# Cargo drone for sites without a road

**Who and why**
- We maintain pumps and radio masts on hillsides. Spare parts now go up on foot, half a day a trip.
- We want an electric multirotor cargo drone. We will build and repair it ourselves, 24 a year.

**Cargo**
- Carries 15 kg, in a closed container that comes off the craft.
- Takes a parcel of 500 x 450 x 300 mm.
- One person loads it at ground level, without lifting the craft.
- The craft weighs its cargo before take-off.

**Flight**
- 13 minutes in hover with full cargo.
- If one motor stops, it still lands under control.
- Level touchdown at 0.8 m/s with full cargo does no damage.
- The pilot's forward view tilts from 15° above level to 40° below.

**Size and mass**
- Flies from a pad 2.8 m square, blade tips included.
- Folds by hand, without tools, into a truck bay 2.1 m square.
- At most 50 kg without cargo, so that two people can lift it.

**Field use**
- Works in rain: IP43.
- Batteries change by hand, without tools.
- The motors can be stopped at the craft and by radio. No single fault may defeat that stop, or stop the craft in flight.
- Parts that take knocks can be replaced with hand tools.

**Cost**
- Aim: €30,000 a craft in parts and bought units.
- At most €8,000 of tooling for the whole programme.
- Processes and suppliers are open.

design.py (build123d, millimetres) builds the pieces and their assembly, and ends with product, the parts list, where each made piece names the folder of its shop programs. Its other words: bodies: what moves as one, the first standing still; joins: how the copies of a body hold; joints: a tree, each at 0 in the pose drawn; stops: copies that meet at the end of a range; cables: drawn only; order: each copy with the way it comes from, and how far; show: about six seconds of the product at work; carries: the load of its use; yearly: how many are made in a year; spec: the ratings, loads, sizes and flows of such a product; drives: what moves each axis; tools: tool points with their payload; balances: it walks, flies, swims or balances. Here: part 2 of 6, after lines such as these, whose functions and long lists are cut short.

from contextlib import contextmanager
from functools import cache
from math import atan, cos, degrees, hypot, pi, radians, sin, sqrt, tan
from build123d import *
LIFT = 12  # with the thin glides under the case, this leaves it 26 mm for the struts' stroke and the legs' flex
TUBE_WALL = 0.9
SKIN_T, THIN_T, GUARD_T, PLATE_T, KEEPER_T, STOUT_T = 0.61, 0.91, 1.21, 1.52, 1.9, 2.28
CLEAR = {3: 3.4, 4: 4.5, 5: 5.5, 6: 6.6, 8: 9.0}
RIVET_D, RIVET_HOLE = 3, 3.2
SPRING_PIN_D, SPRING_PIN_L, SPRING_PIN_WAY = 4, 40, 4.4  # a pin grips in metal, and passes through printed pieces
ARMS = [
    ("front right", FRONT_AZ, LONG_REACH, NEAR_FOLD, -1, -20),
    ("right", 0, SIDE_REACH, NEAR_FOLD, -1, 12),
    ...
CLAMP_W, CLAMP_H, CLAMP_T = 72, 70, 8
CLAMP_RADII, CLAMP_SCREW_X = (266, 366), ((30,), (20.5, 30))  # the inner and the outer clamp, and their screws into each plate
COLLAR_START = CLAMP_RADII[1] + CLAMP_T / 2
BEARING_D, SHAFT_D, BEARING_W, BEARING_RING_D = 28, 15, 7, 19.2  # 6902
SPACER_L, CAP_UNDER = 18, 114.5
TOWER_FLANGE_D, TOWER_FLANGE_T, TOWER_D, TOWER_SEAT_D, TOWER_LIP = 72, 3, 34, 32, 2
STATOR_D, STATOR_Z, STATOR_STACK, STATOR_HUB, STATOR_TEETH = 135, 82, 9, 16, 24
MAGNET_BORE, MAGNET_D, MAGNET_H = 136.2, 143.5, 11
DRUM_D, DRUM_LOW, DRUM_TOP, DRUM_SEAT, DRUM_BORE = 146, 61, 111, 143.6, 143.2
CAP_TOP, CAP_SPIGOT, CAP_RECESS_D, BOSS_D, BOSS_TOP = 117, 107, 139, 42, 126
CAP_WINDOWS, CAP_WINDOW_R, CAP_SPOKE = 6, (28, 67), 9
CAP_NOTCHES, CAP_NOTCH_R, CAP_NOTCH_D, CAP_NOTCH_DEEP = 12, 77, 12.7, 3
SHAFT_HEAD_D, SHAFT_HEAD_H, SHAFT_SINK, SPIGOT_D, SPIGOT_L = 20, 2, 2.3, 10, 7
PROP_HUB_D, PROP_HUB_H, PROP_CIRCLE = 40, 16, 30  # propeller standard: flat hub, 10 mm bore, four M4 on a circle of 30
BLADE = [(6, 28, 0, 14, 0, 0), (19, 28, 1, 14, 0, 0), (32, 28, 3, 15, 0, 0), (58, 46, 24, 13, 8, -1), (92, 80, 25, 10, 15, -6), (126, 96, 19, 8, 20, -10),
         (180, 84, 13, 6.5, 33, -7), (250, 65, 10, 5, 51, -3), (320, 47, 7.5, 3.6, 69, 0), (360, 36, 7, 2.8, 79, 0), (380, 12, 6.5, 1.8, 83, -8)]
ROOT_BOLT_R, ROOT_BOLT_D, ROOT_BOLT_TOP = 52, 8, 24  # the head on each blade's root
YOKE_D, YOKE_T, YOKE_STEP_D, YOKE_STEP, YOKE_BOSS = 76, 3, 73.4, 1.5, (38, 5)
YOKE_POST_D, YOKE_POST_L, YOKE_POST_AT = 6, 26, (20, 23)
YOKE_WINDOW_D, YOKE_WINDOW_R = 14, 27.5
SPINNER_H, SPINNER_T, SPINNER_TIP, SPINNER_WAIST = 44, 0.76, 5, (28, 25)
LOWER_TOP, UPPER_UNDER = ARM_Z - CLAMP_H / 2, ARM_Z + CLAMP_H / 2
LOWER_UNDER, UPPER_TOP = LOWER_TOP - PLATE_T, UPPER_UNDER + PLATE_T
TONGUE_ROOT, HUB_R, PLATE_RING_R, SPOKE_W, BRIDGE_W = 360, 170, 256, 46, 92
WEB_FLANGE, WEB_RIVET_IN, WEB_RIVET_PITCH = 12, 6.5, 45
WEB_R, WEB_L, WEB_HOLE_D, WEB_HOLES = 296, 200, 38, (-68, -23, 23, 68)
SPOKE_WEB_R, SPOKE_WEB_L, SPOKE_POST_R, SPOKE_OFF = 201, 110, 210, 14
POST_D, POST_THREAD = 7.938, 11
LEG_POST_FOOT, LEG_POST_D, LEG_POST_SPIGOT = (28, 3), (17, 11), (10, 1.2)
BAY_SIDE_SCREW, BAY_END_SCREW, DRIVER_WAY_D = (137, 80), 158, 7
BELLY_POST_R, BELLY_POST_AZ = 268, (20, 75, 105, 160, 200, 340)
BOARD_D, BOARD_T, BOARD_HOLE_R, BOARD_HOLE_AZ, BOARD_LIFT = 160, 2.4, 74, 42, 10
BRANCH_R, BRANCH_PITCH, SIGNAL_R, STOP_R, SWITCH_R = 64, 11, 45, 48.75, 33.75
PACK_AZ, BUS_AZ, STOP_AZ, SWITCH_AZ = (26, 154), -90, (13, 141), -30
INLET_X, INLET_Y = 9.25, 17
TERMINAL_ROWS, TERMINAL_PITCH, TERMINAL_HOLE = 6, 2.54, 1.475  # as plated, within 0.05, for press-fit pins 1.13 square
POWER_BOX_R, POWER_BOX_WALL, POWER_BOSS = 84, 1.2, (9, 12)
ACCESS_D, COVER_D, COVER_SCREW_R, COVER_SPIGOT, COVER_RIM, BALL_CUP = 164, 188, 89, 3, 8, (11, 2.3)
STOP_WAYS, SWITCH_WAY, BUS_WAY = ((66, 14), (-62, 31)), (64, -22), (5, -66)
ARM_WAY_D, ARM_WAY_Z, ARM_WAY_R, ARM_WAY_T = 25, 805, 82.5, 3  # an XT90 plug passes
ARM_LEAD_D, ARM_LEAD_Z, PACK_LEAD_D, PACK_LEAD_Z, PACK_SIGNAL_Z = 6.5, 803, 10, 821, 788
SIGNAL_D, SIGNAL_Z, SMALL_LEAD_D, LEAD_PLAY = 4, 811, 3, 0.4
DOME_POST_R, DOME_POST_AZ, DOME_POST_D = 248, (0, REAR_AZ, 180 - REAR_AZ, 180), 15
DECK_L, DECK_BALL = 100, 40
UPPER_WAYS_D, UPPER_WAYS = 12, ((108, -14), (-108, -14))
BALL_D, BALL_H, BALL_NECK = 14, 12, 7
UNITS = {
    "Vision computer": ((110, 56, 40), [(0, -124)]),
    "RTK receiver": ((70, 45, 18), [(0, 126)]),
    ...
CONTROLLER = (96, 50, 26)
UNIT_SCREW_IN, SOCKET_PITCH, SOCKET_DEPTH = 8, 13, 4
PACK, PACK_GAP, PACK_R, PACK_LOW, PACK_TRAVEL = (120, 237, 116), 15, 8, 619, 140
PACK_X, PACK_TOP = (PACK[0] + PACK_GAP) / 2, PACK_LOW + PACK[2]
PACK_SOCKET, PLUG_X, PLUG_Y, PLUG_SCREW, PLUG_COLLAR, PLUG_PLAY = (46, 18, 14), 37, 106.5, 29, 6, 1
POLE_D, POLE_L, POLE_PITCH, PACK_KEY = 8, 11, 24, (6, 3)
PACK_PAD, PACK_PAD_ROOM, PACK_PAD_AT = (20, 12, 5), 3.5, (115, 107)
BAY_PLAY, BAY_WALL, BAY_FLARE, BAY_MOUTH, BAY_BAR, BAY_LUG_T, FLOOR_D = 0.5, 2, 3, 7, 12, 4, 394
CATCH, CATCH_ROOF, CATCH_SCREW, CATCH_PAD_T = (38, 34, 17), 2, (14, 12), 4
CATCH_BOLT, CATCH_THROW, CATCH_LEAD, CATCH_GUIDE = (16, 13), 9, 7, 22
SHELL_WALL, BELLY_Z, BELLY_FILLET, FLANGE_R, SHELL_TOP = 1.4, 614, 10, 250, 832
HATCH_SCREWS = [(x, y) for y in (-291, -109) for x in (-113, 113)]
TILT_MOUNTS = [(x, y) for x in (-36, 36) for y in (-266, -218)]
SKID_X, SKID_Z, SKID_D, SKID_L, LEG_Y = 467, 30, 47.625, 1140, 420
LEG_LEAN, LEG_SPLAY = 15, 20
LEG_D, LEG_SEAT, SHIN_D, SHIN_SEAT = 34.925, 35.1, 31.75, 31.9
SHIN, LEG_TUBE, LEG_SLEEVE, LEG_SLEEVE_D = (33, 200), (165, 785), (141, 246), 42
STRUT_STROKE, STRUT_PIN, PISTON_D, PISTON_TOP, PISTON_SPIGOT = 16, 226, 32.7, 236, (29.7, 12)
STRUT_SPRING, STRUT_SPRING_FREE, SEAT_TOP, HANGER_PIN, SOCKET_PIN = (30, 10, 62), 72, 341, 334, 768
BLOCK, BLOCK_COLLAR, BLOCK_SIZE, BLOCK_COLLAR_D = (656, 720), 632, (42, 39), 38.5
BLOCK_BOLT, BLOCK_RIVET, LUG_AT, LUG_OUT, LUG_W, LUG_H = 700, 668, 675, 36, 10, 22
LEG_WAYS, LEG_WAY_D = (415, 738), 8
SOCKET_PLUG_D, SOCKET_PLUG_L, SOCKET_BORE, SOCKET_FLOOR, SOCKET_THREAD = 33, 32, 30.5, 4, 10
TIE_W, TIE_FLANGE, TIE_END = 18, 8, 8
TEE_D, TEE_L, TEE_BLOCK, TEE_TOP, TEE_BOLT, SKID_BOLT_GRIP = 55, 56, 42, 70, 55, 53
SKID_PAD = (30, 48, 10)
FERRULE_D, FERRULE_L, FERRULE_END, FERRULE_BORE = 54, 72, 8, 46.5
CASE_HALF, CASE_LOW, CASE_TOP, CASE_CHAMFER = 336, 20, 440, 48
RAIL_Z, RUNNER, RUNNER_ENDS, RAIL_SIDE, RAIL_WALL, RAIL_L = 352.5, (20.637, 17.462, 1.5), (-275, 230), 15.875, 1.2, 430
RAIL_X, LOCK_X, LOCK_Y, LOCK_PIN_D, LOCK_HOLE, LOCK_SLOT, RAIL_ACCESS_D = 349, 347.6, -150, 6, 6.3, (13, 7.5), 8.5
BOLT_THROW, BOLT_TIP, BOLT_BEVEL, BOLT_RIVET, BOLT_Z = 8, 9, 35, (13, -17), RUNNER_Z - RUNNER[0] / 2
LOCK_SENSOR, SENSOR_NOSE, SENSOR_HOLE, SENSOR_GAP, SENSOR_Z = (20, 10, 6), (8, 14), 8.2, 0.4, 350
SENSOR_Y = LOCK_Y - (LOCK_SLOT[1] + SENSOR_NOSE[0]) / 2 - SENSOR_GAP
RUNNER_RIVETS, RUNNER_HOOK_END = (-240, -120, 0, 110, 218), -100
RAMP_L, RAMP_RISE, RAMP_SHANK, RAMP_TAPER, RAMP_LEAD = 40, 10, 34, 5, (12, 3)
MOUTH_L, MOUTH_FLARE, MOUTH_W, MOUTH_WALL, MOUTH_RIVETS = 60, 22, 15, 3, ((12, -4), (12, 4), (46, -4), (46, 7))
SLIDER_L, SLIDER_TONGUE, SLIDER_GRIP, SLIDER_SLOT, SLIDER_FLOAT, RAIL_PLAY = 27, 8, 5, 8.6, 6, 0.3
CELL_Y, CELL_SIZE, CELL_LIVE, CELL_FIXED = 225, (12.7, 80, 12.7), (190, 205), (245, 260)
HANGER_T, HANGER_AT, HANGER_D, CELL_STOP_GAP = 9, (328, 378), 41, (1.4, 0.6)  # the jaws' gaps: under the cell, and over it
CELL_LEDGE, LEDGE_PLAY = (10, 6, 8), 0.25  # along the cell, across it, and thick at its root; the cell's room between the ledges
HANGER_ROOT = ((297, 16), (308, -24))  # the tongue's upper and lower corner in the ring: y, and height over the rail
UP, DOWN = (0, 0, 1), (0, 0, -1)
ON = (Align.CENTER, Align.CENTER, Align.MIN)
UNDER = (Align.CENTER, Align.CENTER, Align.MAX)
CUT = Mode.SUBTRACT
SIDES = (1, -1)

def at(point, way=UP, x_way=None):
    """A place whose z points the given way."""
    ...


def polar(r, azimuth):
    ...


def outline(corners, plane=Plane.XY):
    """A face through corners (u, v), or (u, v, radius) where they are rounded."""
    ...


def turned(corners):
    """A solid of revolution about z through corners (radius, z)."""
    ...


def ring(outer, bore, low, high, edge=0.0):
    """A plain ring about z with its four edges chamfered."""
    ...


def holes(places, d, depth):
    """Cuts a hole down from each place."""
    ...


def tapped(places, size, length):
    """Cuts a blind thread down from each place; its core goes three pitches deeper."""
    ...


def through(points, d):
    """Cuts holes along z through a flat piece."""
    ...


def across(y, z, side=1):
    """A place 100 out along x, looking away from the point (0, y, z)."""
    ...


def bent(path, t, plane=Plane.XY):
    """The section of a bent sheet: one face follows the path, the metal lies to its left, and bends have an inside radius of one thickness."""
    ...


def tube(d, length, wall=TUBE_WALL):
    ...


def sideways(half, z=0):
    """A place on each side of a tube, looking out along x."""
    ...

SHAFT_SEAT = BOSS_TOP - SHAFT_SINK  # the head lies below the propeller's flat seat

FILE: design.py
def make_stator():
    r = STATOR_D / 2
    with BuildPart() as piece:
        with BuildSketch():
            Circle(r)
            Circle(r - 2, mode=CUT)
            with PolarLocations(r, STATOR_TEETH, 180 / STATOR_TEETH):
                Rectangle(8, 2.5, mode=CUT)
            Circle(r - 17)
            Circle(r - 22, mode=CUT)
            with PolarLocations(r / 2 + 7, 6, 30):
                Rectangle(r - 20, 5)
            with PolarLocations(r - 9.5, STATOR_TEETH):
                Rectangle(17, 6)
        extrude(amount=STATOR_STACK / 2, both=True)
        with PolarLocations(r - 9.8, STATOR_TEETH):
            Box(13, 11.5, STATOR_STACK + 8)
        add(ring(TOWER_SEAT_D + 6, TOWER_SEAT_D + 0.06, -STATOR_HUB / 2, STATOR_HUB / 2))
    return piece.part


def make_magnet_ring():
    with BuildPart() as piece:
        add(ring(MAGNET_D, MAGNET_BORE, -MAGNET_H / 2, MAGNET_H / 2))
        with PolarLocations(MAGNET_BORE / 2, 28):
            Box(4, 2, MAGNET_H, mode=CUT)
    return piece.part


def make_bell_drum():
    ledge = STATOR_Z + MAGNET_H / 2
    return turned([(DRUM_SEAT / 2 + 0.4, DRUM_LOW), (DRUM_D / 2, DRUM_LOW), (DRUM_D / 2, DRUM_TOP), (DRUM_BORE / 2, DRUM_TOP), (DRUM_BORE / 2, ledge), (DRUM_SEAT / 2, ledge), (DRUM_SEAT / 2, DRUM_LOW + 0.4)])


PROP_SCREWS = [polar(PROP_CIRCLE / 2, a) for a in range(45, 360, 90)]
YOKE_POSTS = [(x * YOKE_POST_AT[0], y * YOKE_POST_AT[1]) for x in SIDES for y in SIDES]
YOKE_WINDOWS = [polar(YOKE_WINDOW_R, a) for a in range(0, 360, 90)]


def spoked(inner, outer, spokes, corner):
    """The windows between spokes, each an azimuth and a width."""
    with BuildSketch() as face:
        Circle(outer)
        Circle(inner, mode=CUT)
        for azimuth, width in spokes:
            with Locations(Rot(0, 0, azimuth)):
                Rectangle(2 * outer, width, align=(Align.MIN, Align.CENTER), mode=CUT)
        fillet(face.vertices(), corner)
    return face.sketch


def cap_windows():
    return spoked(*CAP_WINDOW_R, [(a, CAP_SPOKE) for a in range(0, 360, 360 // CAP_WINDOWS)], 6)


def cap_blank():
    r, spigot, bore, sink = DRUM_D / 2, DRUM_BORE / 2 - 0.05, SHAFT_D / 2, SHAFT_HEAD_D / 2 + 0.2
    return turned([(bore, CAP_UNDER), (CAP_RECESS_D / 2, CAP_UNDER), (CAP_RECESS_D / 2, CAP_SPIGOT), (spigot - 0.5, CAP_SPIGOT), (spigot, CAP_SPIGOT + 0.5), (spigot, DRUM_TOP), (r, DRUM_TOP),
                   (r, CAP_TOP - 2), (r - 2, CAP_TOP), (BOSS_D / 2, CAP_TOP), (BOSS_D / 2, BOSS_TOP), (sink, BOSS_TOP), (sink, SHAFT_SEAT), (bore + 0.5, SHAFT_SEAT), (bore, SHAFT_SEAT - 0.5)])


def cap_notches():
    with BuildSketch() as face:
        with PolarLocations(CAP_NOTCH_R, CAP_NOTCHES, 180 / CAP_NOTCHES):
            Circle(CAP_NOTCH_D / 2)
    return face.sketch


def make_bell_cap():
    with BuildPart() as piece:
        add(cap_blank())
        extrude(Pos(0, 0, CAP_UNDER) * cap_windows(), CAP_TOP - CAP_UNDER, mode=CUT)
        extrude(Pos(0, 0, CAP_TOP) * cap_notches(), -CAP_NOTCH_DEEP, mode=CUT)
        holes([Pos(x, y, BOSS_TOP) for x, y in PROP_SCREWS], 4, BOSS_TOP - CAP_UNDER)
    return piece.part


def blade_section(r, chord, angle, thick, rise, sweep):
    """An aerofoil across the blade, its nose toward +y; near the root it is a plain oval."""
    foil = min(max((r - 32) / 60, 0), 1)
    place, skins = Plane(Pos(r, sweep, rise) * Rot(angle, 0, 0)), []
    for side in SIDES:
        turns = [pi * k / 6 for k in range(7)]
        points = [(0, chord / 2 * cos(t), side * sin(t) * thick / 2 * (1 + 0.45 * foil * cos(t)) + 0.03 * foil * chord * sin(t) ** 2) for t in turns]
        ends = [Vector(0, 0, way * side * thick * pi / 12 * (1 + way * 0.45 * foil)) for way in SIDES]
        skins.append(Edge.make_spline([Vector(p) for p in points], ends, parameters=list(range(7)), scale=False))
    return place * Wire(skins)


@cache
def make_propeller_ccw():
    blade = Solid.make_loft([blade_section(*row) for row in BLADE])
    with BuildPart() as piece:
        Cylinder(PROP_HUB_D / 2, PROP_HUB_H, align=ON, rotation=(0, 0, 90))
        for a in (0, 180):
            add(Pos(0, 0, PROP_HUB_H / 2) * Rot(0, 0, a) * blade)
        with Locations(*[(s * ROOT_BOLT_R, 0, ROOT_BOLT_TOP) for s in SIDES]):
            Cylinder(ROOT_BOLT_D / 2, ROOT_BOLT_D, align=UNDER)
        holes([Pos(0, 0, PROP_HUB_H)], SPIGOT_D + 0.05, PROP_HUB_H)
        holes([Pos(x, y, PROP_HUB_H) for x, y in PROP_SCREWS], 4.2, PROP_HUB_H)
    return piece.part


def make_propeller_cw():
    with BuildPart() as piece:
        add(mirror(make_propeller_ccw(), Plane.XZ, mode=Mode.PRIVATE))
    return piece.part


def make_hub_yoke():
    """Its boss clamps the propeller's hub, through which the four screws pass. The posts flank the blade roots and end clear of the bell, so that they take none of the clamping."""
    with BuildPart() as piece:
        Cylinder(YOKE_D / 2, YOKE_T - YOKE_STEP, align=ON)
        Cylinder(YOKE_STEP_D / 2, YOKE_T, align=ON)
        Cylinder(YOKE_BOSS[0] / 2, YOKE_BOSS[1], align=UNDER)
        with Locations(*YOKE_POSTS):
            Cylinder(YOKE_POST_D / 2, YOKE_POST_L, align=UNDER)
        through([*PROP_SCREWS, (0, 0)], CLEAR[4])
        through(YOKE_WINDOWS, YOKE_WINDOW_D)
    return piece.part


def spinner_line(inset):
    """Rim, waist and tip of the spinner's wall."""
    return [(YOKE_D / 2 - inset, 0), (SPINNER_WAIST[0] - 0.81 * inset, SPINNER_WAIST[1] - 0.59 * inset), (SPINNER_TIP - 0.25 * inset, SPINNER_H - inset)]


def make_spinner():
    outer, inner, hole = spinner_line(0), spinner_line(SPINNER_T), CLEAR[4] / 2
    with BuildPart() as piece:
        with BuildSketch(Plane.XZ):
            with BuildLine():
                ThreePointArc(*outer)
                Polyline(outer[2], (hole, SPINNER_H), (hole, SPINNER_H - SPINNER_T), inner[2])
                ThreePointArc(*inner)
                Line(inner[0], outer[0])
            make_face()
        revolve()
    return piece.part


# ---------------------------------------------------------------- landing gear: z runs up the leg

LEG_WAY_UP = Vector(-tan(radians(LEG_LEAN)), -tan(radians(LEG_SPLAY)), 1).normalized()
LEG_L = (LOWER_UNDER - SKID_Z) / LEG_WAY_UP.Z
LEG_TILT = LEG_WAY_UP.get_angle(Vector(UP))
CORNERS = [(x, y) for y in (-1, 1) for x in SIDES]


def leg_axis(x, y):
    """Foot and direction of the leg at the corner with these signs."""
    return Vector(x * SKID_X, y * LEG_Y, SKID_Z), Vector(x * LEG_WAY_UP.X, y * LEG_WAY_UP.Y, LEG_WAY_UP.Z)


def leg_normal(y):
    """Square to both legs of the front or the rear pair, toward the middle."""
    return Vector(0, -y * cos(radians(LEG_SPLAY)), -sin(radians(LEG_SPLAY)))


def leg_place(x, y):
    foot, way = leg_axis(x, y)
    return at(foot, way, leg_normal(y).cross(way))


def leg_top(x, y):
    foot, way = leg_axis(x, y)
    return foot + way * LEG_L


LEG_PINS = (STRUT_PIN, HANGER_PIN, SOCKET_PIN)


def make_leg_tube():
    with BuildPart() as piece:
        add(tube(LEG_D, LEG_TUBE[1] - LEG_TUBE[0]))
        holes([at((0, 30, BLOCK_BOLT - LEG_TUBE[0]), (0, 1, 0))], CLEAR[4], 60)
        holes([at((0, 30, z - LEG_TUBE[0]), (0, 1, 0)) for z in LEG_WAYS], LEG_WAY_D, 30)
        holes([across(0, z - LEG_TUBE[0]) for z in LEG_PINS], SPRING_PIN_D, 200)
        holes([at((0, 30, BLOCK_RIVET - LEG_TUBE[0]), (0, 1, 0))], RIVET_HOLE, 60)
    return piece.part


def make_lower_leg():
    with BuildPart() as piece:
        add(tube(SHIN_D, SHIN[1] - SHIN[0]))
        holes([at((0, 30, TEE_BOLT - SHIN[0]), (0, 1, 0))], CLEAR[4], 60)
    return piece.part


def make_leg_sleeve():
    """Pinned on the leg tube, which butts on its shoulder; below that it is the bush in which the lower leg slides."""
    r, (low, high) = LEG_SLEEVE_D / 2, LEG_SLEEVE
    with BuildPart() as piece:
        add(turned([(SHIN_SEAT / 2 + 0.5, low), (r - 1, low), (r, low + 1), (r, high - 1), (r - 1, high), (LEG_SEAT / 2 + 0.5, high), (LEG_SEAT / 2, high - 0.5),
                    (LEG_SEAT / 2, LEG_TUBE[0]), (SHIN_SEAT / 2, LEG_TUBE[0]), (SHIN_SEAT / 2, low + 0.5)]))
        holes([across(0, STRUT_PIN)], SPRING_PIN_D, 200)
    return piece.part


# Each leg is a strut of 16 mm stroke. Its spring is fitted with 250 N, over the 155 N of the loaded craft, and gives 650 N at the end: four store 29 J, the energy of 57 kg at 1 m/s.
# With the bushes' friction and the legs' flex, such a touchdown gives about 5 g and lowers the case by 20 mm.
SPRING_TOP = PISTON_TOP + STRUT_SPRING[2]
PEG_R, PEG_L = STRUT_SPRING[1] / 2 - 0.1, 6  # a peg at each end centres the spring


def make_strut_piston():
    """Bonded in the lower leg, it runs in the leg tube; the ends of its slot, on the sleeve's pin, bound the stroke."""
    r, (spigot, deep), low = PISTON_D / 2, PISTON_SPIGOT, SHIN[1]
    with BuildPart() as piece:
        add(turned([(spigot / 2 - 2, low - deep), (spigot / 2 - 0.5, low - deep), (spigot / 2, low - deep + 0.5), (spigot / 2, low), (r, low), (r, PISTON_TOP - 1), (r - 1, PISTON_TOP),
                    (PEG_R, PISTON_TOP), (PEG_R, PISTON_TOP + PEG_L), (3, PISTON_TOP + PEG_L), (3, PISTON_TOP - 3), (r - 3, PISTON_TOP - 3), (r - 3, low + 3), (spigot / 2 - 2, low)]))
        with BuildSketch(Plane.YZ):
            with Locations((0, STRUT_PIN - STRUT_STROKE / 2)):
                SlotOverall(STRUT_STROKE + SPRING_PIN_D, SPRING_PIN_D + 0.6, rotation=90)
        extrude(amount=PISTON_D, both=True, mode=CUT)
    return piece.part


def make_strut_spring():
    """As fitted, shorter than STRUT_SPRING_FREE."""
    return ring(STRUT_SPRING[0], STRUT_SPRING[1], PISTON_TOP, SPRING_TOP, 1)


def make_spring_seat():
    """A cup in the leg tube, held by the hanger's pin."""
    r = PISTON_D / 2
    with BuildPart() as piece:
        add(turned([(3, SPRING_TOP - PEG_L), (PEG_R, SPRING_TOP - PEG_L), (PEG_R, SPRING_TOP), (r, SPRING_TOP), (r, SEAT_TOP - 1), (r - 1, SEAT_TOP), (r - 3, SEAT_TOP), (r - 3, HANGER_PIN - 4), (r - 1.5, HANGER_PIN - 7), (r - 1.5, SPRING_TOP + 3), (3, SPRING_TOP + 3)]))
        holes([across(0, HANGER_PIN)], SPRING_PIN_WAY, 200)
    return piece.part


def socket_face():
    """The slanted face that lies against the lower plate."""
    return Pos(0, 0, LEG_L - LEG_TUBE[1]) * Rot(0, LEG_TILT, 0)


def socket_blank():
    top, plug = LEG_L - LEG_TUBE[1] + 9, SOCKET_PLUG_D / 2
    return turned([(0, -SOCKET_FLOOR), (0, top), (LEG_D / 2, top), (LEG_D / 2, 0), (plug, 0), (plug, 1 - SOCKET_PLUG_L), (plug - 0.5, -SOCKET_PLUG_L), (SOCKET_BORE / 2, -SOCKET_PLUG_L), (SOCKET_BORE / 2, -SOCKET_FLOOR)])


def socket_place(x, y):
    foot, way = leg_axis(x, y)
    return at(foot + way * LEG_TUBE[1], way, Vector(UP) - way * way.Z)


def socket_pins():
    """The socket has a cross hole for the pin of a right leg and one for that of a left leg."""
    return [socket_place(x, 1).inverse() * leg_place(x, 1) * p for x in SIDES for p in sideways(SOCKET_PLUG_D / 2, SOCKET_PIN)]


def make_leg_socket():
    with BuildPart() as piece:
        add(socket_blank())
        with Locations(socket_face()):
            Box(60, 60, 30, align=ON, mode=CUT)
        tapped([socket_face()], 6, SOCKET_THREAD)
        holes(socket_pins(), SPRING_PIN_D, 5)
    return piece.part


def block_sketch(lug):
    with BuildSketch() as face:
        RectangleRounded(*BLOCK_SIZE, 9)
        if lug:
            Rectangle(LUG_OUT + 9, LUG_W, align=(Align.MIN, Align.CENTER))
            fillet([v for v in face.vertices() if abs(v.X - BLOCK_SIZE[0] / 2) < 0.01 and abs(v.Y) < LUG_W], 5)
    return face.sketch


def make_leg_block():
    """Stiffens the leg where it leaves the body, which it doesn't touch; the lug takes the tie to the other leg."""
    with BuildPart() as piece:
        extrude(Pos(0, 0, BLOCK[0]) * block_sketch(False), BLOCK[1] - BLOCK[0])
        extrude(Pos(0, 0, LUG_AT) * block_sketch(True), LUG_H / 2, both=True)
        with Locations((0, 0, BLOCK_COLLAR)):
            Cylinder(BLOCK_COLLAR_D / 2, BLOCK[0] - BLOCK_COLLAR, align=ON)
        holes([Pos(0, 0, BLOCK[1])], LEG_SEAT, 100)
        chamfer([e for e in piece.edges().filter_by(GeomType.CIRCLE) if abs(e.radius - LEG_SEAT / 2) < 0.01], 0.5)
        holes([at((x, 30, z), (0, 1, 0)) for x, z in ((0, BLOCK_BOLT), (LUG_OUT, LUG_AT))], CLEAR[4], 60)
        holes([at((0, 30, BLOCK_RIVET), (0, 1, 0))], RIVET_HOLE, 60)
    return piece.part


def block_place(x, y):
    return leg_place(x, y) * Rot(0, 0, 180 if x * y < 0 else 0)


def tie_point(x, y):
    return (block_place(x, y) * Pos(LUG_OUT, 0, LUG_AT)).position


def make_leg_tie():
    """A channel, so that it bears a sideways landing in compression too."""
    half, w = abs(tie_point(1, 1).X), TIE_W / 2
    with BuildPart() as piece:
        extrude(bent([(-w, TIE_FLANGE), (-w, 0), (w, 0), (w, TIE_FLANGE)], GUARD_T, Plane.YZ), half + TIE_END, both=True)
        through([(x * half, 0) for x in SIDES], CLEAR[4])
    return piece.part


def make_leg_grommet():
    """As it sits in the leg's wall, on +y."""
    bore, face = LEG_D - 2 * TUBE_WALL, at((0, LEG_D, 0), (0, 1, 0))
    with BuildPart() as piece:
        add(ring(LEG_D + 2.4, LEG_D, -8, 8))
        add(ring(bore, bore - 2.4, -8, 8))
        with Locations(face):
            Cylinder(LEG_WAY_D / 2, LEG_D, align=UNDER)
            Cylinder(LEG_WAY_D / 2 + 1.5, LEG_D, align=UNDER, mode=Mode.INTERSECT)
        add(ring(LEG_D + 2.4, bore - 2.4, -8, 8), mode=Mode.INTERSECT)
        holes([face], LEG_WAY_D - 3, LEG_D)
    return piece.part


def make_skid():
    with BuildPart() as piece:
        add(tube(SKID_D, SKID_L))
        holes([across(0, SKID_L / 2 + y * LEG_Y) for y in SIDES], CLEAR[4], 200)
    return piece.part


SOLE_Z = SKID_PAD[2] - LIFT


@cache
def make_skid_tee():
    """For the right rear leg, about the point where its axis meets the skid's; its sole is level."""
    way = leg_axis(1, 1)[1]
    leg = at((0, 0, 0), way, Vector(0, 1, 0) - way * way.Y)
    with BuildPart() as piece:
        with BuildSketch(Plane(leg)):
            RectangleRounded(TEE_BLOCK, TEE_BLOCK, 8)
        extrude(amount=TEE_TOP)
        Cylinder(TEE_D / 2, TEE_L, rotation=(90, 0, 0))
        Box(SKID_PAD[0] + 2, SKID_PAD[1] + 2, SKID_Z - SOLE_Z, align=UNDER)
        holes([at((0, 60, 0), (0, 1, 0))], SKID_D + 0.4, 120)
        holes([leg * Pos(0, 0, TEE_TOP)], SHIN_D + 0.4, TEE_TOP - SHIN[0])
        holes([leg * Pos(0, 0, SHIN[0])], SHIN_D - 5, SHIN[0])
        holes([leg * at((0, 30, TEE_BOLT), (0, 1, 0))], CLEAR[4], 60)
        holes(sideways(SKID_BOLT_GRIP / 2 + 5), 10, 5)
        holes([across(0, 0)], CLEAR[4], 200)
    return piece.part


def make_mirrored_skid_tee():
    with BuildPart() as piece:
        add(mirror(make_skid_tee(), Plane.YZ, mode=Mode.PRIVATE))
    return piece.part


def make_skid_pad():
    return rounded_pad(*SKID_PAD)


def make_ferrule():
    r, inner = FERRULE_D / 2, FERRULE_BORE / 2
    return turned([(0, FERRULE_END), (r, FERRULE_END, 3), (r, FERRULE_END - FERRULE_L), (inner, FERRULE_END - FERRULE_L), (inner, 0), (0, 0)])


CELL_X = RAIL_X + RAIL_SIDE / 2
HANGER_X = CELL_X + CELL_SIZE[0]


@cache
def make_hanger():
    """For the right rear leg, in place: a ring that is pinned on the leg, a tongue for the load cell whose whole root lies on the ring, and two jaws that stop the cell's live end and would catch it if it broke.
    The cell is screwed on while it is pressed down, its fixed end on one ledge and its tail under another, so that it can't turn in the screws' holes."""
    leg = leg_place(1, 1)
    with BuildPart() as piece:
        with Locations(leg * Pos(0, 0, HANGER_AT[0])):
            Cylinder(HANGER_D / 2, HANGER_AT[1] - HANGER_AT[0], align=ON)
        near = CELL_FIXED[0] - 8
        extrude(outline([(near, RAIL_Z - 11, 4), (near, RAIL_Z + 9, 4), *[(y, RAIL_Z + z) for y, z in HANGER_ROOT]], Plane.YZ.offset(HANGER_X)), HANGER_T)
        tip, half = CELL_LIVE[0] + 5, CELL_SIZE[2] / 2
        extrude(outline([(tip, RAIL_Z - 12), (tip, RAIL_Z + 9), (near + 5, RAIL_Z + 9), (near + 5, RAIL_Z - 12)], Plane.YZ.offset(HANGER_X)), HANGER_T - 4)
        for low, high in ((-12, -half - CELL_STOP_GAP[0]), (half + CELL_STOP_GAP[1], 9)):
            extrude(outline([(tip, RAIL_Z + low), (tip, RAIL_Z + high), (tip + 18, RAIL_Z + high), (tip + 18, RAIL_Z + low)], Plane.YZ.offset(HANGER_X)), 2 - CELL_SIZE[0])
        length, reach, root = CELL_LEDGE
        for s, y, seat in ((-1, near, half), (1, CELL_Y + CELL_SIZE[1] / 2 - length, half + LEDGE_PLAY)):
            ledge = [(-reach, 0), (HANGER_T, 0), (HANGER_T, root / 2), (0, root), (-reach, root / 2)]
            extrude(outline([(HANGER_X + u, RAIL_Z + s * (seat + v)) for u, v in ledge], Plane.XZ.offset(-y)), length, dir=(0, 1, 0))
        holes([leg * Pos(0, 0, HANGER_AT[1] + 30)], LEG_D + 0.4, 100)
        holes([leg * across(0, HANGER_PIN)], SPRING_PIN_WAY, 200)
        holes([at((HANGER_X + HANGER_T, y, RAIL_Z), (1, 0, 0)) for y in CELL_FIXED], CLEAR[4], HANGER_T)
    return piece.part


def make_mirrored_hanger():
    with BuildPart() as piece:
        add(mirror(make_hanger(), Plane.YZ, mode=Mode.PRIVATE))
    return piece.part


CELL_HOLES = [y - CELL_Y for y in CELL_LIVE + CELL_FIXED]


def make_load_cell():
    """A bending beam with a pad at each end, so that its middle is free."""
    with BuildPart() as piece:
        Box(*CELL_SIZE)
        with Locations(*[(x * CELL_SIZE[0] / 2, x * -15, 0) for x in SIDES]):
            Box(2, 50, 30, mode=CUT)
        holes([across(y, 0) for y in (-4, 4)], 8.5, 200)
        holes([across(y, 0) for y in CELL_HOLES], 4, 200)
    return piece.part


RAIL_SCREWS = [-y for y in CELL_LIVE]
SLIDER_Y, RAIL_PLUG = sum(CELL_LIVE) / 2, RAIL_SIDE - 2 * RAIL_WALL - RAIL_PLAY


def lock_slot():
    """Across the rail's underside, so that the bolt finds it wherever the case lies in its side play."""
    with BuildSketch() as face:
        with Locations((0, LOCK_Y)):
            SlotOverall(*LOCK_SLOT)
    return face.sketch


def slider_slot():
    """In the rail's outer wall, open to the rear."""
    with BuildSketch(Plane.YZ) as face:
        with Locations((RAIL_L / 2, 0)):
            SlotCenterToCenter(RAIL_L - 2 * (SLIDER_Y - SLIDER_L / 2 - SLIDER_FLOAT), SLIDER_SLOT)
    return face.sketch


def make_cargo_rail():
    """The right rail along y. It is screwed to the front cell, through the wider holes of its inner wall, and floats on a slider at the rear, since the hangers part by 4 mm in a landing."""
    with BuildPart() as piece:
        Box(RAIL_SIDE, RAIL_L, RAIL_SIDE)
        Box(RAIL_SIDE - 2 * RAIL_WALL, RAIL_L, RAIL_SIDE - 2 * RAIL_WALL, mode=CUT)
        holes([across(y, 0) for y in RAIL_SCREWS], CLEAR[4], 100)
        holes([across(y, 0, -1) for y in RAIL_SCREWS], RAIL_ACCESS_D, 100)
        holes([across(SENSOR_Y, SENSOR_Z - RAIL_Z)], SENSOR_HOLE, 100)
        extrude(lock_slot(), -RAIL_SIDE, mode=CUT)
        extrude(slider_slot(), RAIL_SIDE, mode=CUT)
    return piece.part


def left_hand(right):
    """The twin of a piece that runs along y on the right, as it lies before it is rolled over onto the left."""
    with BuildPart() as piece:
        add(mirror(right, Plane.XY, mode=Mode.PRIVATE))
    return piece.part


def make_mirrored_cargo_rail():
    return left_hand(make_cargo_rail())


def make_rail_slider():
    """Screwed to the rear cell by its tongue, it stands in the rail's bore, whose roof lies on it."""
    with BuildPart() as piece:
        with Locations((0, 0, RAIL_PLAY / 2)):
            Box(RAIL_PLUG, SLIDER_L, RAIL_PLUG)
        chamfer(piece.edges().filter_by(Axis.Y, reverse=True), 0.8)
        Box(RAIL_SIDE / 2, SLIDER_L - 2, SLIDER_TONGUE, align=(Align.MIN, Align.CENTER, Align.CENTER))
        screws = [across(y - SLIDER_Y, 0, -1) for y in CELL_LIVE]
        holes(screws, RAIL_ACCESS_D, 100 + RAIL_SIDE / 2 - SLIDER_GRIP)
        holes(screws, CLEAR[4], 200)
    return piece.part


def make_lock_sensor():
    """z = 0 lies on the rail's outer wall; its nose stands across the bore and looks aft at the shot bolt's full side, wherever the case lies in its side play."""
    with BuildPart() as piece:
        Box(*LOCK_SENSOR, align=ON)
        Cylinder(SENSOR_NOSE[0] / 2, SENSOR_NOSE[1], align=UNDER)
    return piece.part


# The case loads like a see-saw. Pushed in along the ground, its rear climbs the ramps, and it rides on them by the runners' upper flanges, tilted by 5 degrees at most.
# It tips level as its middle passes the rails' ends; only then do the lower flanges, which are short, go under the rails. It comes out the same way.
def make_rail_ramp():
    """The nose of a rail, from the rail's front end at y = 0: it lifts and centres the case, and its underside leads in the lower flange and the bolt. The heads of the rail's screws stand in its shank."""
    half, (lead, rise) = RAIL_SIDE / 2, RAMP_LEAD
    with BuildPart() as piece:
        extrude(outline([(0, -half), (0, half), (-RAMP_L, half - RAMP_RISE), (-RAMP_L, rise - half), (lead - RAMP_L, -half)], Plane.YZ), half, both=True)
        extrude(outline([(-half, 0), (half, 0), (half - RAMP_TAPER, -RAMP_L), (RAMP_TAPER - half, -RAMP_L)]), half, both=True, mode=Mode.INTERSECT)
        Box(RAIL_PLUG, RAMP_SHANK, RAIL_PLUG, align=(Align.CENTER, Align.MIN, Align.CENTER))
        holes([across(RAIL_L / 2 + y, 0) for y in RAIL_SCREWS], RAIL_ACCESS_D, 200)
    return piece.part

def make_runner_mouth():
    """Flares the upper flange at the runner's rear end, y = 0, so that it finds the rail's nose while the case stands on the ground; its back lies on x = 0."""
    high, wide, wall = RUNNER
    inner, flared = high / 2 - wall, high / 2 - wall + MOUTH_FLARE
    with BuildPart() as piece:
        Box(KEEPER_T, MOUTH_L, high + 2, align=(Align.MIN, Align.MIN, Align.CENTER))
        extrude(outline([(0, inner + MOUTH_WALL), (MOUTH_L, flared + MOUTH_WALL), (MOUTH_L, -inner), (0, -inner)], Plane.YZ.offset(0.6)), MOUTH_W - 0.6, dir=(1, 0, 0))
        extrude(outline([(0, inner), (MOUTH_L, flared), (MOUTH_L, -high), (0, -high)], Plane.YZ.offset(KEEPER_T + 1.2)), wide, dir=(1, 0, 0), mode=CUT)
        holes([at((KEEPER_T + 3, y, z), (1, 0, 0)) for y, z in MOUTH_RIVETS], 6, 3)
        holes([across(y, z) for y, z in MOUTH_RIVETS], RIVET_HOLE, 200)
    return piece.part


def make_mirrored_runner_mouth():
    return left_hand(make_runner_mouth())


RUNNER_STOP_Y = -(RAIL_L + POST_D) / 2 - RAMP_L


def make_stop_spacer():
    return ring(POST_D, CLEAR[4], 0, RUNNER[0] - 2 * RUNNER[2])


def runner_relief():
    """What is cut from the lower flange, behind the length that hooks under the rail."""
    high, wide, wall = RUNNER
    near, far, end = wall, wide + 10, RUNNER_ENDS[1] + 10
    return outline([(near, RUNNER_HOOK_END, 8), (far, RUNNER_HOOK_END, 8), (far, end, 8), (near, end, 8)])


def make_runner():
    """The right one: a channel along y, its back on x = 0."""
    high, wide, wall = RUNNER
    with BuildPart() as piece:
        with BuildSketch(Plane.XZ.offset(-RUNNER_ENDS[1])):
            Rectangle(wide, high, align=(Align.MIN, Align.CENTER))
            with Locations((wall, 0)):
                Rectangle(wide, high - 2 * wall, align=(Align.MIN, Align.CENTER), mode=CUT)
        extrude(amount=RUNNER_ENDS[1] - RUNNER_ENDS[0])
        holes([across(y, 0) for y in RUNNER_RIVETS], RIVET_HOLE, 200)
        holes([Pos(LOCK_X - CASE_HALF, LOCK_Y, high / 2)], LOCK_HOLE, high)
        holes([Pos(LOCK_X - CASE_HALF, RUNNER_STOP_Y, high / 2)], CLEAR[4], high)
        extrude(runner_relief(), -high, mode=CUT)
    return piece.part


def make_mirrored_runner():
    return left_hand(make_runner())


BOLT_OUT = LOCK_X - CASE_HALF


def make_bolt_case():
    """A spring bolt under the runner; z = 0 lies on the case, and the bolt shoots along +y."""
    with BuildPart() as piece:
        with Locations((0, -17, 0)):
            Box(38, 32, 1, align=ON)
            Box(12, 32, BOLT_OUT + 6, align=ON)
        holes([at((0, 0, BOLT_OUT), (0, 1, 0))], LOCK_PIN_D + 0.1, 40)
        with Locations(at((0, -8, BOLT_OUT), (0, 1, 0))):
            Box(9.2, 9.2, 3 + BOLT_THROW, align=UNDER, mode=CUT)
        through([(s * BOLT_RIVET[0], BOLT_RIVET[1]) for s in SIDES], RIVET_HOLE)
    return piece.part


def make_spring_bolt():
    """The rail's ramp pushes it down by the bevel on its +x side, and it snaps home by itself; a square collar keeps the bevel facing the rear."""
    r, axis = LOCK_PIN_D / 2, Pos(0, 0, BOLT_OUT)
    with BuildPart() as piece:
        with Locations(axis * at((0, 0, 0), (0, 1, 0))):
            add(turned([(0, BOLT_TIP), (r, BOLT_TIP), (r, -38), (7, -40), (7, -46), (0, -46)]))
        with Locations(axis * at((0, -8, 0), (0, 1, 0))):
            Box(9, 9, 3, align=UNDER)
        extrude(axis * outline([(1 - r, BOLT_TIP), (r + 1, BOLT_TIP - LOCK_PIN_D * tan(radians(BOLT_BEVEL))), (r + 1, BOLT_TIP)]), LOCK_PIN_D, both=True, mode=CUT)
    return piece.part


# ---------------------------------------------------------------- centre frame

AZIMUTHS = [arm[1] for arm in ARMS]
BETWEEN = [(a + b) / 2 for a, b in zip(AZIMUTHS, AZIMUTHS[1:] + [AZIMUTHS[0] + 360])]
INNER_SCREWS, OUTER_SCREWS = ([tuple((Rot(0, 0, a) * Pos(r, s * y)).position)[:2] for a in AZIMUTHS for y in ys for s in SIDES] for r, ys in zip(CLAMP_RADII, CLAMP_SCREW_X))
CLAMP_SCREWS = INNER_SCREWS + OUTER_SCREWS
BELLY_POSTS = [polar(BELLY_POST_R, a) for a in BELLY_POST_AZ]
FRONT_MOUNTS, REAR_MOUNTS = TILT_MOUNTS[::2], TILT_MOUNTS[1::2]
BOARD_HOLES = [polar(BOARD_HOLE_R, BOARD_HOLE_AZ + a) for a in range(0, 360, 60)]
COVER_SCREWS = [polar(COVER_SCREW_R, a) for a in BETWEEN]
SIDE_WEB_RIVETS, SPOKE_WEB_RIVETS = ([k * WEB_RIVET_PITCH for k in range(-n, n + 1)] for n in (2, 1))
SIDE_RIVETS = [tuple((Rot(0, 0, a) * Pos(WEB_R - WEB_RIVET_IN, y)).position)[:2] for a in BETWEEN for y in SIDE_WEB_RIVETS]
SPOKE_RIVETS = [tuple((Rot(0, 0, a) * Pos(SPOKE_WEB_R + x, -SPOKE_OFF)).position)[:2] for a in AZIMUTHS for x in SPOKE_WEB_RIVETS]
DECK_BALLS = [(x * DECK_BALL, y * DECK_BALL) for x, y in CORNERS]
LEG_TOPS = [(leg_top(x, y).X, leg_top(x, y).Y) for x, y in CORNERS]
BAY_SCREWS = [(x * BAY_SIDE_SCREW[0], y * BAY_SIDE_SCREW[1]) for x, y in CORNERS] + [(0, s * BAY_END_SCREW) for s in SIDES]
STUDDED = FRONT_MOUNTS + BELLY_POSTS[1:3]  # a standoff between the plates stands over each of these posts
SCREWED = [tuple((Rot(0, 0, a) * Pos(SPOKE_POST_R, SPOKE_OFF)).position)[:2] for a in AZIMUTHS]  # these have a screw at each end
STANDOFFS = STUDDED + SCREWED + BAY_SCREWS
LOWER_SCREWS = [p for p in BELLY_POSTS if p not in STUDDED] + REAR_MOUNTS
DOME_POSTS = [polar(DOME_POST_R, a) for a in DOME_POST_AZ]
HATCH_POSTS = HATCH_SCREWS[:2]
PACK_PLUGS = [(s * PLUG_X, PLUG_Y) for s in SIDES]
PLUG_SCREWS = [(x + s * PLUG_SCREW, y) for x, y in PACK_PLUGS for s in SIDES]


def unit_screws(size, x=0, y=0):
    return [(x + s * (size[0] / 2 - UNIT_SCREW_IN), y) for s in SIDES]


UNIT_SCREWS = [p for size, spots in UNITS.values() for spot in spots for p in unit_screws(size, *spot)]


def centre_plate(*bridges):
    half, end = CLAMP_W / 2, COLLAR_START + 1
    tongue = [(TONGUE_ROOT, -half, 3), (end, -half, 3), (end, half, 3), (TONGUE_ROOT, half, 3)]
    corners = [(*tuple((Rot(0, 0, a) * Pos(r, y)).position)[:2], radius) for a in AZIMUTHS for r, y, radius in tongue]
    with BuildPart() as piece:
        with BuildSketch():
            with BuildSketch(mode=Mode.PRIVATE) as windows:
                add(spoked(HUB_R, PLATE_RING_R, [(a, SPOKE_W) for a in AZIMUTHS] + list(bridges), 10))
                with Locations(*[Rot(0, 0, a) * Pos(CLAMP_RADII[0] + 40, 0) for a in AZIMUTHS]):
                    RectangleRounded(104, CLAMP_W, 8, mode=CUT)
            add(outline(corners))
            add(windows.sketch, mode=CUT)
            with Locations(*[Rot(0, 0, a) * Pos(sum(CLAMP_RADII) / 2, 0) for a in AZIMUTHS]):
                SlotOverall(72, 40, mode=CUT)
        extrude(amount=PLATE_T)
        through(CLAMP_SCREWS + STANDOFFS, CLEAR[4])
        through(SIDE_RIVETS + SPOKE_RIVETS, RIVET_HOLE)
    return piece.part


def make_lower_plate():
    """The bridge across its front window carries the camera bar. With the packs out, a driver reaches the avionics' screws through it."""
    with BuildPart() as piece:
        add(centre_plate((-90, BRIDGE_W)))
        through(LOWER_SCREWS + PLUG_SCREWS, CLEAR[4])
        through(LEG_TOPS, LEG_POST_SPIGOT[0] + 0.3)
        through(BOARD_HOLES, CLEAR[3])
        with Locations(*PACK_PLUGS):
            Box(PACK_SOCKET[0] - PLUG_PLAY, PACK_SOCKET[1] - PLUG_PLAY, 10, mode=CUT)
        through(UNIT_SCREWS, DRIVER_WAY_D)
        through([(x * 36, -115) for x in SIDES], 56)
        through([(x * 116, -4) for x in SIDES], 48)
        through([(0, 0)], 130)
    return piece.part


def make_upper_plate():
    """Under the power box's cover a hand reaches every plug of the board, and the board lifts out."""
    with BuildPart() as piece:
        add(centre_plate())
        through(DOME_POSTS + HATCH_POSTS + COVER_SCREWS + UNIT_SCREWS, CLEAR[3])
        through(LEG_TOPS, CLEAR[6])
        through(UPPER_WAYS, UPPER_WAYS_D)
        through(UNITS["Vision computer"][1], 40)
        through([(0, 0)], ACCESS_D)
    return piece.part


def web(length, t, rivets, windows):
    """A channel along x, its back on z = 0, whose flanges are riveted to the plates."""
    h = CLAMP_H / 2
    with BuildPart() as piece:
        extrude(bent([(-h, WEB_FLANGE), (-h, 0), (h, 0), (h, WEB_FLANGE)], t, Plane.YZ), length / 2, both=True)
        through([(x, 0) for x in windows], WEB_HOLE_D)
        holes([at((x, h, WEB_RIVET_IN), (0, 1, 0)) for x in rivets], RIVET_HOLE, CLAMP_H)
    return piece.part


def make_side_web():
    """Carries a leg's load to the arms' clamps on either side."""
    return web(WEB_L, GUARD_T, SIDE_WEB_RIVETS, WEB_HOLES)


def make_spoke_web():
    """Carries the shear between the plates inboard of an arm, and keeps them from buckling."""
    return web(SPOKE_WEB_L, SKIN_T, SPOKE_WEB_RIVETS, WEB_HOLES[1:3])


def make_leg_post():
    """Stands between the plates over a leg, whose screw clamps through it; both plates then take the leg's moment."""
    (foot, t), (spigot, deep), bore = LEG_POST_FOOT, LEG_POST_SPIGOT, CLEAR[6] / 2
    return turned([(bore, -deep), (spigot / 2 - 0.3, -deep), (spigot / 2, 0.3 - deep), (spigot / 2, 0), (foot / 2, 0), (foot / 2, t), (LEG_POST_D[0] / 2, t), (LEG_POST_D[1] / 2, CLAMP_H), (bore, CLAMP_H)])


def post(length):
    with BuildPart() as piece:
        Cylinder(POST_D / 2, length, align=ON)
        tapped([Pos(0, 0, length), at((0, 0, 0), DOWN)], 4, POST_THREAD)
    return piece.part


POST_LOW = BELLY_Z + SHELL_WALL


def make_standoff():
    return post(CLAMP_H)


def make_belly_post():
    return post(LOWER_UNDER - POST_LOW)


def make_camera_post():
    return post(LOWER_UNDER - BELLY_Z)


def make_spinner_post():
    return post(SPINNER_H - SPINNER_T - YOKE_STEP)


def make_grommet(hole, t):
    """For a hole in a sheet that lies on z = 0."""
    r = hole / 2
    return turned([(r - 1.5, -1.5), (r + 1.5, -1.5), (r + 1.5, 0), (r, 0), (r, t), (r + 1.5, t), (r + 1.5, t + 1.5), (r - 1.5, t + 1.5)])


def make_board_post():
    with BuildPart() as piece:
        with BuildSketch():
            RegularPolygon(2.75, 6, major_radius=False)
            Circle(1.5, mode=CUT)
        extrude(amount=BOARD_LIFT)
    return piece.part


TERMINAL_PINS = [(s * INLET_X + p.position.X, p.position.Y) for s in SIDES for p in GridLocations(TERMINAL_PITCH, TERMINAL_PITCH, TERMINAL_ROWS, TERMINAL_ROWS)]


def make_power_board():
    with BuildPart() as piece:
        with BuildSketch():
            Circle(BOARD_D / 2)
        extrude(amount=BOARD_T)
        through(BOARD_HOLES, 3.2)
        through([(x, y + s * INLET_Y) for s in SIDES for x, y in TERMINAL_PINS], TERMINAL_HOLE)
    return piece.part


ARM_WAYS = [Rot(0, 0, a) * at((ARM_WAY_R, 0, ARM_WAY_Z), (1, 0, 0), (0, 1, 0)) for a in AZIMUTHS]
ARM_LEADS = [(ARM_LEAD_D, s * BRANCH_PITCH / 2, ARM_LEAD_Z) for s in SIDES] + [(SIGNAL_D, 0, SIGNAL_Z)]  # diameter, offset from the arm's middle, level
PACK_LEADS = [(Vector(s * (PLUG_X - k * POLE_PITCH / 2), PLUG_Y), Vector(s * INLET_X, k * INLET_Y)) for s in SIDES for k in SIDES]  # plug and terminal: plus, minus


def make_power_box():
    """Shuts the board in between the plates. The arms' leads enter through grommets, the packs' through holes that leave less than 1 mm round them."""
    outer, (boss, deep) = POWER_BOX_R + POWER_BOX_WALL, POWER_BOSS
    with BuildPart() as piece:
        with Locations((0, 0, LOWER_TOP)):
            Cylinder(outer, CLAMP_H, align=ON)
        with BuildSketch(Plane.XY.offset(UPPER_UNDER)):
            with Locations(*[Rot(0, 0, a) * Pos(COVER_SCREW_R - boss / 2, 0) for a in BETWEEN]):
                SlotCenterToCenter(boss, boss)
        extrude(amount=-deep)
        holes([Pos(0, 0, UPPER_UNDER)], 2 * POWER_BOX_R, CLAMP_H - POWER_BOX_WALL)
        with Locations(*ARM_WAYS):
            Cylinder(ARM_WAY_D / 2 + 2.5, ARM_WAY_T, align=ON)
        holes([p * Pos(0, 0, ARM_WAY_T) for p in ARM_WAYS], ARM_WAY_D, ARM_WAY_T)
        holes([at(plug + (0, 0, PACK_LEAD_Z - LEAD_PLAY), plug - terminal) for plug, terminal in PACK_LEADS], PACK_LEAD_D + 2 * LEAD_PLAY, 45)
        holes([at((*polar(outer + 1, a), PACK_SIGNAL_Z), (*polar(1, a), 0)) for a in PACK_AZ], SMALL_LEAD_D + LEAD_PLAY, 5)
        holes([Pos(x, y, UPPER_UNDER) for x, y in COVER_SCREWS], 4, deep - 2)
        holes([Pos(x, y, LOWER_TOP + POWER_BOX_WALL) for x, y in BOARD_HOLES], CLEAR[3], POWER_BOX_WALL)
    return piece.part


def make_arm_grommet():
    """For an arm's three leads, in a wall that lies on z = 0."""
    r, t = ARM_WAY_D / 2, ARM_WAY_T
    with BuildPart() as piece:
        add(turned([(0, -1.5), (r + 1.5, -1.5), (r + 1.5, 0), (r, 0), (r, t), (r + 1.5, t), (r + 1.5, t + 1.5), (0, t + 1.5)]))
        for d, y, z in ARM_LEADS:
            through([(y, z - ARM_WAY_Z)], d)
    return piece.part


def make_power_cover():
    """Lies on the upper plate, z = 0, and comes off with the flight deck, whose damping balls stand in its blind cups. Rim and ribs keep it flat."""
    cup, deep = BALL_CUP
    with BuildPart() as piece:
        Cylinder(COVER_D / 2, COVER_RIM, align=ON)
        holes([Pos(0, 0, COVER_RIM)], COVER_D - 2 * POWER_BOX_WALL, COVER_RIM - PLATE_T)
        add(turned([(ACCESS_D / 2 - 2.3, 0), (ACCESS_D / 2 - 0.3, 0), (ACCESS_D / 2 - 0.3, 0.7 - COVER_SPIGOT), (ACCESS_D / 2 - 1, -COVER_SPIGOT), (ACCESS_D / 2 - 2.3, -COVER_SPIGOT)]))
        with Locations(*[Rot(0, 0, a) for a in range(0, 180, 45)]):
            Box(ACCESS_D - 3, POWER_BOX_WALL, COVER_SPIGOT, align=UNDER)
        with Locations(*DECK_BALLS):
            Cylinder(cup / 2 + POWER_BOX_WALL, deep + POWER_BOX_WALL, align=UNDER)
        holes([Pos(x, y) for x, y in DECK_BALLS], cup, deep)
        holes([Pos(x, y, PLATE_T) for x, y in DECK_BALLS], BALL_NECK, PLATE_T)
        through(COVER_SCREWS, CLEAR[3])
        through([*STOP_WAYS, SWITCH_WAY], SMALL_LEAD_D + LEAD_PLAY)
        through([BUS_WAY], SIGNAL_D + LEAD_PLAY)
    return piece.part


def make_avionics_deck():
    with BuildPart() as piece:
        with BuildSketch():
            RectangleRounded(DECK_L, DECK_L, 8)
        extrude(amount=PLATE_T)
        through(DECK_BALLS, BALL_NECK)
        through(unit_screws(CONTROLLER), CLEAR[3])
        through([(0, 0)], 46)
    return piece.part


def make_unit(size):
    """A cased electronic unit with two tapped holes below and two rows of keyed sockets on top."""
    with BuildPart() as piece:
        Box(*size, align=ON)
        fillet(piece.edges().filter_by(Axis.Z), 3)
        with Locations((0, 0, size[2])):
            with GridLocations(SOCKET_PITCH, size[1] - 14, size[0] // SOCKET_PITCH, 2):
                Box(9, 6, SOCKET_DEPTH, align=UNDER, mode=CUT)
        holes([at((x, y, 0), DOWN) for x, y in unit_screws(size)], 3, 7)
    return piece.part


BAY_LOW = PACK_LOW + CATCH_ROOF + SKIN_T
BAY_X, BAY_Y = PACK_X + PACK[0] / 2 + BAY_PLAY, PACK[1] / 2 + BAY_PLAY
BAY_LEDGE = PACK_TOP + PACK_PAD_ROOM
CATCHES = [Pos(x * PACK_X, y * (BAY_Y + BAY_FLARE), BAY_LOW - SKIN_T) * Rot(0, 0, 90 - 90 * y) for x, y in CORNERS]
CATCH_SCREWS = [tuple((p * Pos(s * CATCH_SCREW[0], CATCH_SCREW[1])).position)[:2] for p in CATCHES for s in SIDES]


def bay_sketch(out, z=0):
    """The plan round both packs, grown by out."""
    with BuildSketch(Plane.XY.offset(z)) as face:
        RectangleRounded(2 * (BAY_X + out), 2 * (BAY_Y + out), PACK_R + out)
    return face.sketch


def make_battery_bay():
    """A trussed sleeve with a flared mouth. It guides both packs to their plugs, takes their side loads, and hangs their catches on six standoffs; a key in each half refuses a pack that is turned round."""
    low, top, bar, lug = BAY_LOW + BAY_MOUTH + BAY_BAR, BAY_LEDGE - BAY_BAR, BAY_BAR / 2, LOWER_UNDER - BAY_LUG_T
    post, side = BAY_SIDE_SCREW[1], BAY_Y - 20
    side_windows = [[(-post + 3 * bar, top, 3), (0, low + bar, 3), (post - 3 * bar, top, 3)], *[[(s * 2 * bar, low, 3), (s * side, low, 3), (s * side, top, 3), (s * post, top, 3)] for s in SIDES]]
    near, far = PACK_GAP, BAY_X - 18
    end_windows = [[(near + 2 * bar, top, 3), (PACK_X, low + 3 * bar, 3), (far - bar, top, 3)], [(near, low, 3), (PACK_X - 3 * bar, low, 3), (near, top - 3 * bar, 3)], [(far, low, 3), (PACK_X + 3 * bar, low, 3), (far, top - 4 * bar, 3)]]
    guide = PACK_GAP / 2 - BAY_PLAY
    with BuildPart() as piece:
        extrude(bay_sketch(BAY_WALL, BAY_LOW), BAY_LEDGE + BAY_WALL - BAY_LOW)
        extrude(bay_sketch(BAY_WALL + BAY_FLARE, BAY_LOW), BAY_MOUTH)
        for x, y in CORNERS:
            extrude(outline([(y * (post - 9), LOWER_UNDER), (y * (post + 9), LOWER_UNDER), (y * (post + 9), top), (y * (post - 9), top)], Plane.YZ.offset(x * BAY_X)), BAY_WALL, dir=(x, 0, 0))
            with Locations((x * (BAY_X + 8), y * post, lug)):
                Box(16, 18, BAY_LUG_T, align=ON)
            for k in SIDES:
                extrude(outline([(x * BAY_X, lug), (x * (BAY_X + 16), lug), (x * BAY_X, top - 4)], Plane.XZ.offset(-y * post + k * 8)), BAY_WALL / 2, both=True)
        for s in SIDES:
            with Locations((0, s * (BAY_END_SCREW - 10), lug)):
                Box(2 * guide + 2 * BAY_WALL, 36, BAY_LUG_T, align=ON)
            for k in SIDES:
                gusset = [(s * BAY_Y, LOWER_UNDER), (s * (BAY_END_SCREW + 8), LOWER_UNDER), (s * (BAY_END_SCREW + 8), lug), (s * BAY_Y, top - 40)]
                extrude(outline(gusset, Plane.YZ.offset(k * guide)), BAY_WALL, dir=(k, 0, 0))
        for catch in CATCHES:
            with Locations(catch * Pos(0, 0, SKIN_T)):
                Box(CATCH[0], CATCH[1] - 4, CATCH_PAD_T, align=(Align.CENTER, Align.MIN, Align.MIN))
            extrude(catch * outline([(-BAY_FLARE, SKIN_T), (CATCH[1] - 4, SKIN_T), (CATCH[1] - 4, CATCH_PAD_T), (-BAY_FLARE, 30)], Plane.YZ), BAY_WALL, both=True)
        extrude(bay_sketch(0, BAY_LOW), BAY_LEDGE - BAY_LOW, mode=CUT)
        loft([bay_sketch(BAY_FLARE, BAY_LOW), bay_sketch(0, BAY_LOW + BAY_MOUTH)], mode=CUT)
        with BuildSketch(Plane.XY.offset(BAY_LEDGE)):
            Rectangle(2 * BAY_X, 2 * PACK_PAD_AT[1] - 20)
            Rectangle(2 * PACK_PAD_AT[0] - 24, 2 * BAY_Y)
        extrude(amount=BAY_WALL, mode=CUT)
        for window in side_windows:
            extrude(outline(window, Plane.YZ), BAY_X + BAY_WALL, both=True, mode=CUT)
        for window in end_windows:
            for s in SIDES:
                extrude(outline([(s * u, v, r) for u, v, r in window], Plane.XZ), BAY_Y + BAY_WALL, both=True, mode=CUT)
        for s in SIDES:
            for k in SIDES:
                fin = [(k * (guide - BAY_WALL), BAY_LOW), (k * (guide - 1), BAY_LOW), (k * guide, BAY_LOW + BAY_MOUTH), (k * guide, BAY_LEDGE), (k * (guide - BAY_WALL), BAY_LEDGE)]
                extrude(outline(fin, Plane.XZ.offset(-s * (BAY_Y + BAY_WALL))), 20, dir=(0, -s, 0))
            with Locations((s * PACK_X, BAY_Y, BAY_LOW + BAY_MOUTH)):
                Box(PACK_KEY[0], 2 * PACK_KEY[1], BAY_BAR, align=ON)
        holes([Pos(x, y, LOWER_UNDER) for x, y in BAY_SCREWS], CLEAR[4], BAY_LUG_T)
        holes([Pos(x, y, BAY_LOW + CATCH_PAD_T) for x, y in CATCH_SCREWS], CLEAR[4], CATCH_PAD_T)
    return piece.part


def make_bay_floor():
    """Closes the belly round the bay; cooling air passes between it and the belly ring, and drivers through its holes."""
    with BuildPart() as piece:
        Cylinder(FLOOR_D / 2, SKIN_T, align=ON)
        extrude(bay_sketch(BAY_FLARE), SKIN_T, mode=CUT)
        through(CATCH_SCREWS, CLEAR[4])
        through(BAY_SCREWS + [(x, y) for x, y in UNIT_SCREWS if abs(x) > BAY_X + 8], DRIVER_WAY_D)
    return piece.part


def make_catch_case():
    """A slam catch under z = 0, whose bolt shoots along -y; the knob runs in a slot of its underside."""
    with BuildPart() as piece:
        Box(CATCH[0], CATCH[1], 1.5, align=(Align.CENTER, Align.MIN, Align.MAX))
        Box(CATCH_BOLT[0] + 3, CATCH[1], CATCH[2], align=(Align.CENTER, Align.MIN, Align.MAX))
        with Locations((0, 0, 0.05 - CATCH_ROOF)):
            Box(CATCH_BOLT[0] + 0.2, CATCH[1] - 2, CATCH_BOLT[1] + 0.1, align=(Align.CENTER, Align.MIN, Align.MAX), mode=CUT)
        with Locations((0, 8, -CATCH_ROOF)):
            Box(8.2, 6 + CATCH_THROW, CATCH[2], align=(Align.CENTER, Align.MIN, Align.MAX), mode=CUT)
        through([(s * CATCH_SCREW[0], CATCH_SCREW[1]) for s in SIDES], CLEAR[4])
    return piece.part


def make_catch_bolt():
    """The pack pushes it back by the 60 degree slope under its tip, which runs free up to a friction of 0.45, and then rests on it."""
    top, low = -CATCH_ROOF, -CATCH_ROOF - CATCH_BOLT[1]
    with BuildPart() as piece:
        extrude(outline([(-CATCH_THROW, top), (CATCH_GUIDE, top), (CATCH_GUIDE, low), (CATCH_LEAD - CATCH_THROW, low), (-CATCH_THROW, top - 0.8)], Plane.YZ), CATCH_BOLT[0] / 2, both=True)
        with Locations((0, 8, low)):
            Box(8, 6, 10, align=(Align.CENTER, Align.MIN, Align.MAX))
    return piece.part


def make_battery():
    """It has a socket for either half of the bay, with its pins sunk in it, a groove for the bay's key, and a grip in its underside."""
    sockets = [(s * (PACK_X - PLUG_X), PLUG_Y, PACK[2]) for s in SIDES]
    with BuildPart() as piece:
        Box(*PACK, align=ON)
        fillet(piece.edges().filter_by(Axis.Z), PACK_R)
        chamfer(piece.edges().group_by(Axis.Z)[-1], 2)
        with Locations(*sockets):
            Box(*PACK_SOCKET, align=UNDER, mode=CUT)
        with Locations(*[(x + s * POLE_PITCH / 2, y, z - PACK_SOCKET[2]) for x, y, z in sockets for s in SIDES]):
            Cylinder(POLE_D / 2, POLE_L, align=ON)
        with Locations((0, PACK[1] / 2, 0)):
            Box(PACK_KEY[0] + 3, 2 * PACK_KEY[1] + 1, PACK[2], align=ON, mode=CUT)
        Box(70, 96, 24, align=ON, mode=CUT)
        Box(16, 96, 6, align=ON)
    return piece.part


def make_pack_plug():
    """Hangs under the lower plate, z = 0. Its contacts lie deep in the tapered nose, which has more play in the pack's socket than the pack has in the bay."""
    nose = LOWER_UNDER - PACK_TOP + PACK_SOCKET[2] - PLUG_PLAY
    with BuildPart() as piece:
        with Locations((0, 0, PLUG_COLLAR)):
            Box(PACK_SOCKET[0] - 2 * PLUG_PLAY, PACK_SOCKET[1] - 2 * PLUG_PLAY, PLUG_COLLAR + nose, align=UNDER)
        chamfer(piece.edges().group_by(Axis.Z)[0], 2)
        holes([at((s * POLE_PITCH / 2, 0, -nose), DOWN) for s in SIDES], POLE_D, POLE_L + 1)
        Box(2 * PLUG_SCREW + 10, 18, 8, align=UNDER)
        holes([Pos(s * PLUG_SCREW, 0) for s in SIDES], 4, 8)
    return piece.part


def make_battery_pad():
    """Foam under the bay's ledge, which holds the pack down on its catches."""
    return rounded_pad(*PACK_PAD)


# ---------------------------------------------------------------- body, built where it stands


def ellipse_r(form, z, out=0.0):
    radius, height, centre = form
    return (radius + out) * sqrt(1 - ((z - centre) / (height + out)) ** 2)


def ellipse_z(form, r, out=0.0):
    radius, height, centre = form
    return (height + out) * sqrt(1 - (r / (radius + out)) ** 2)
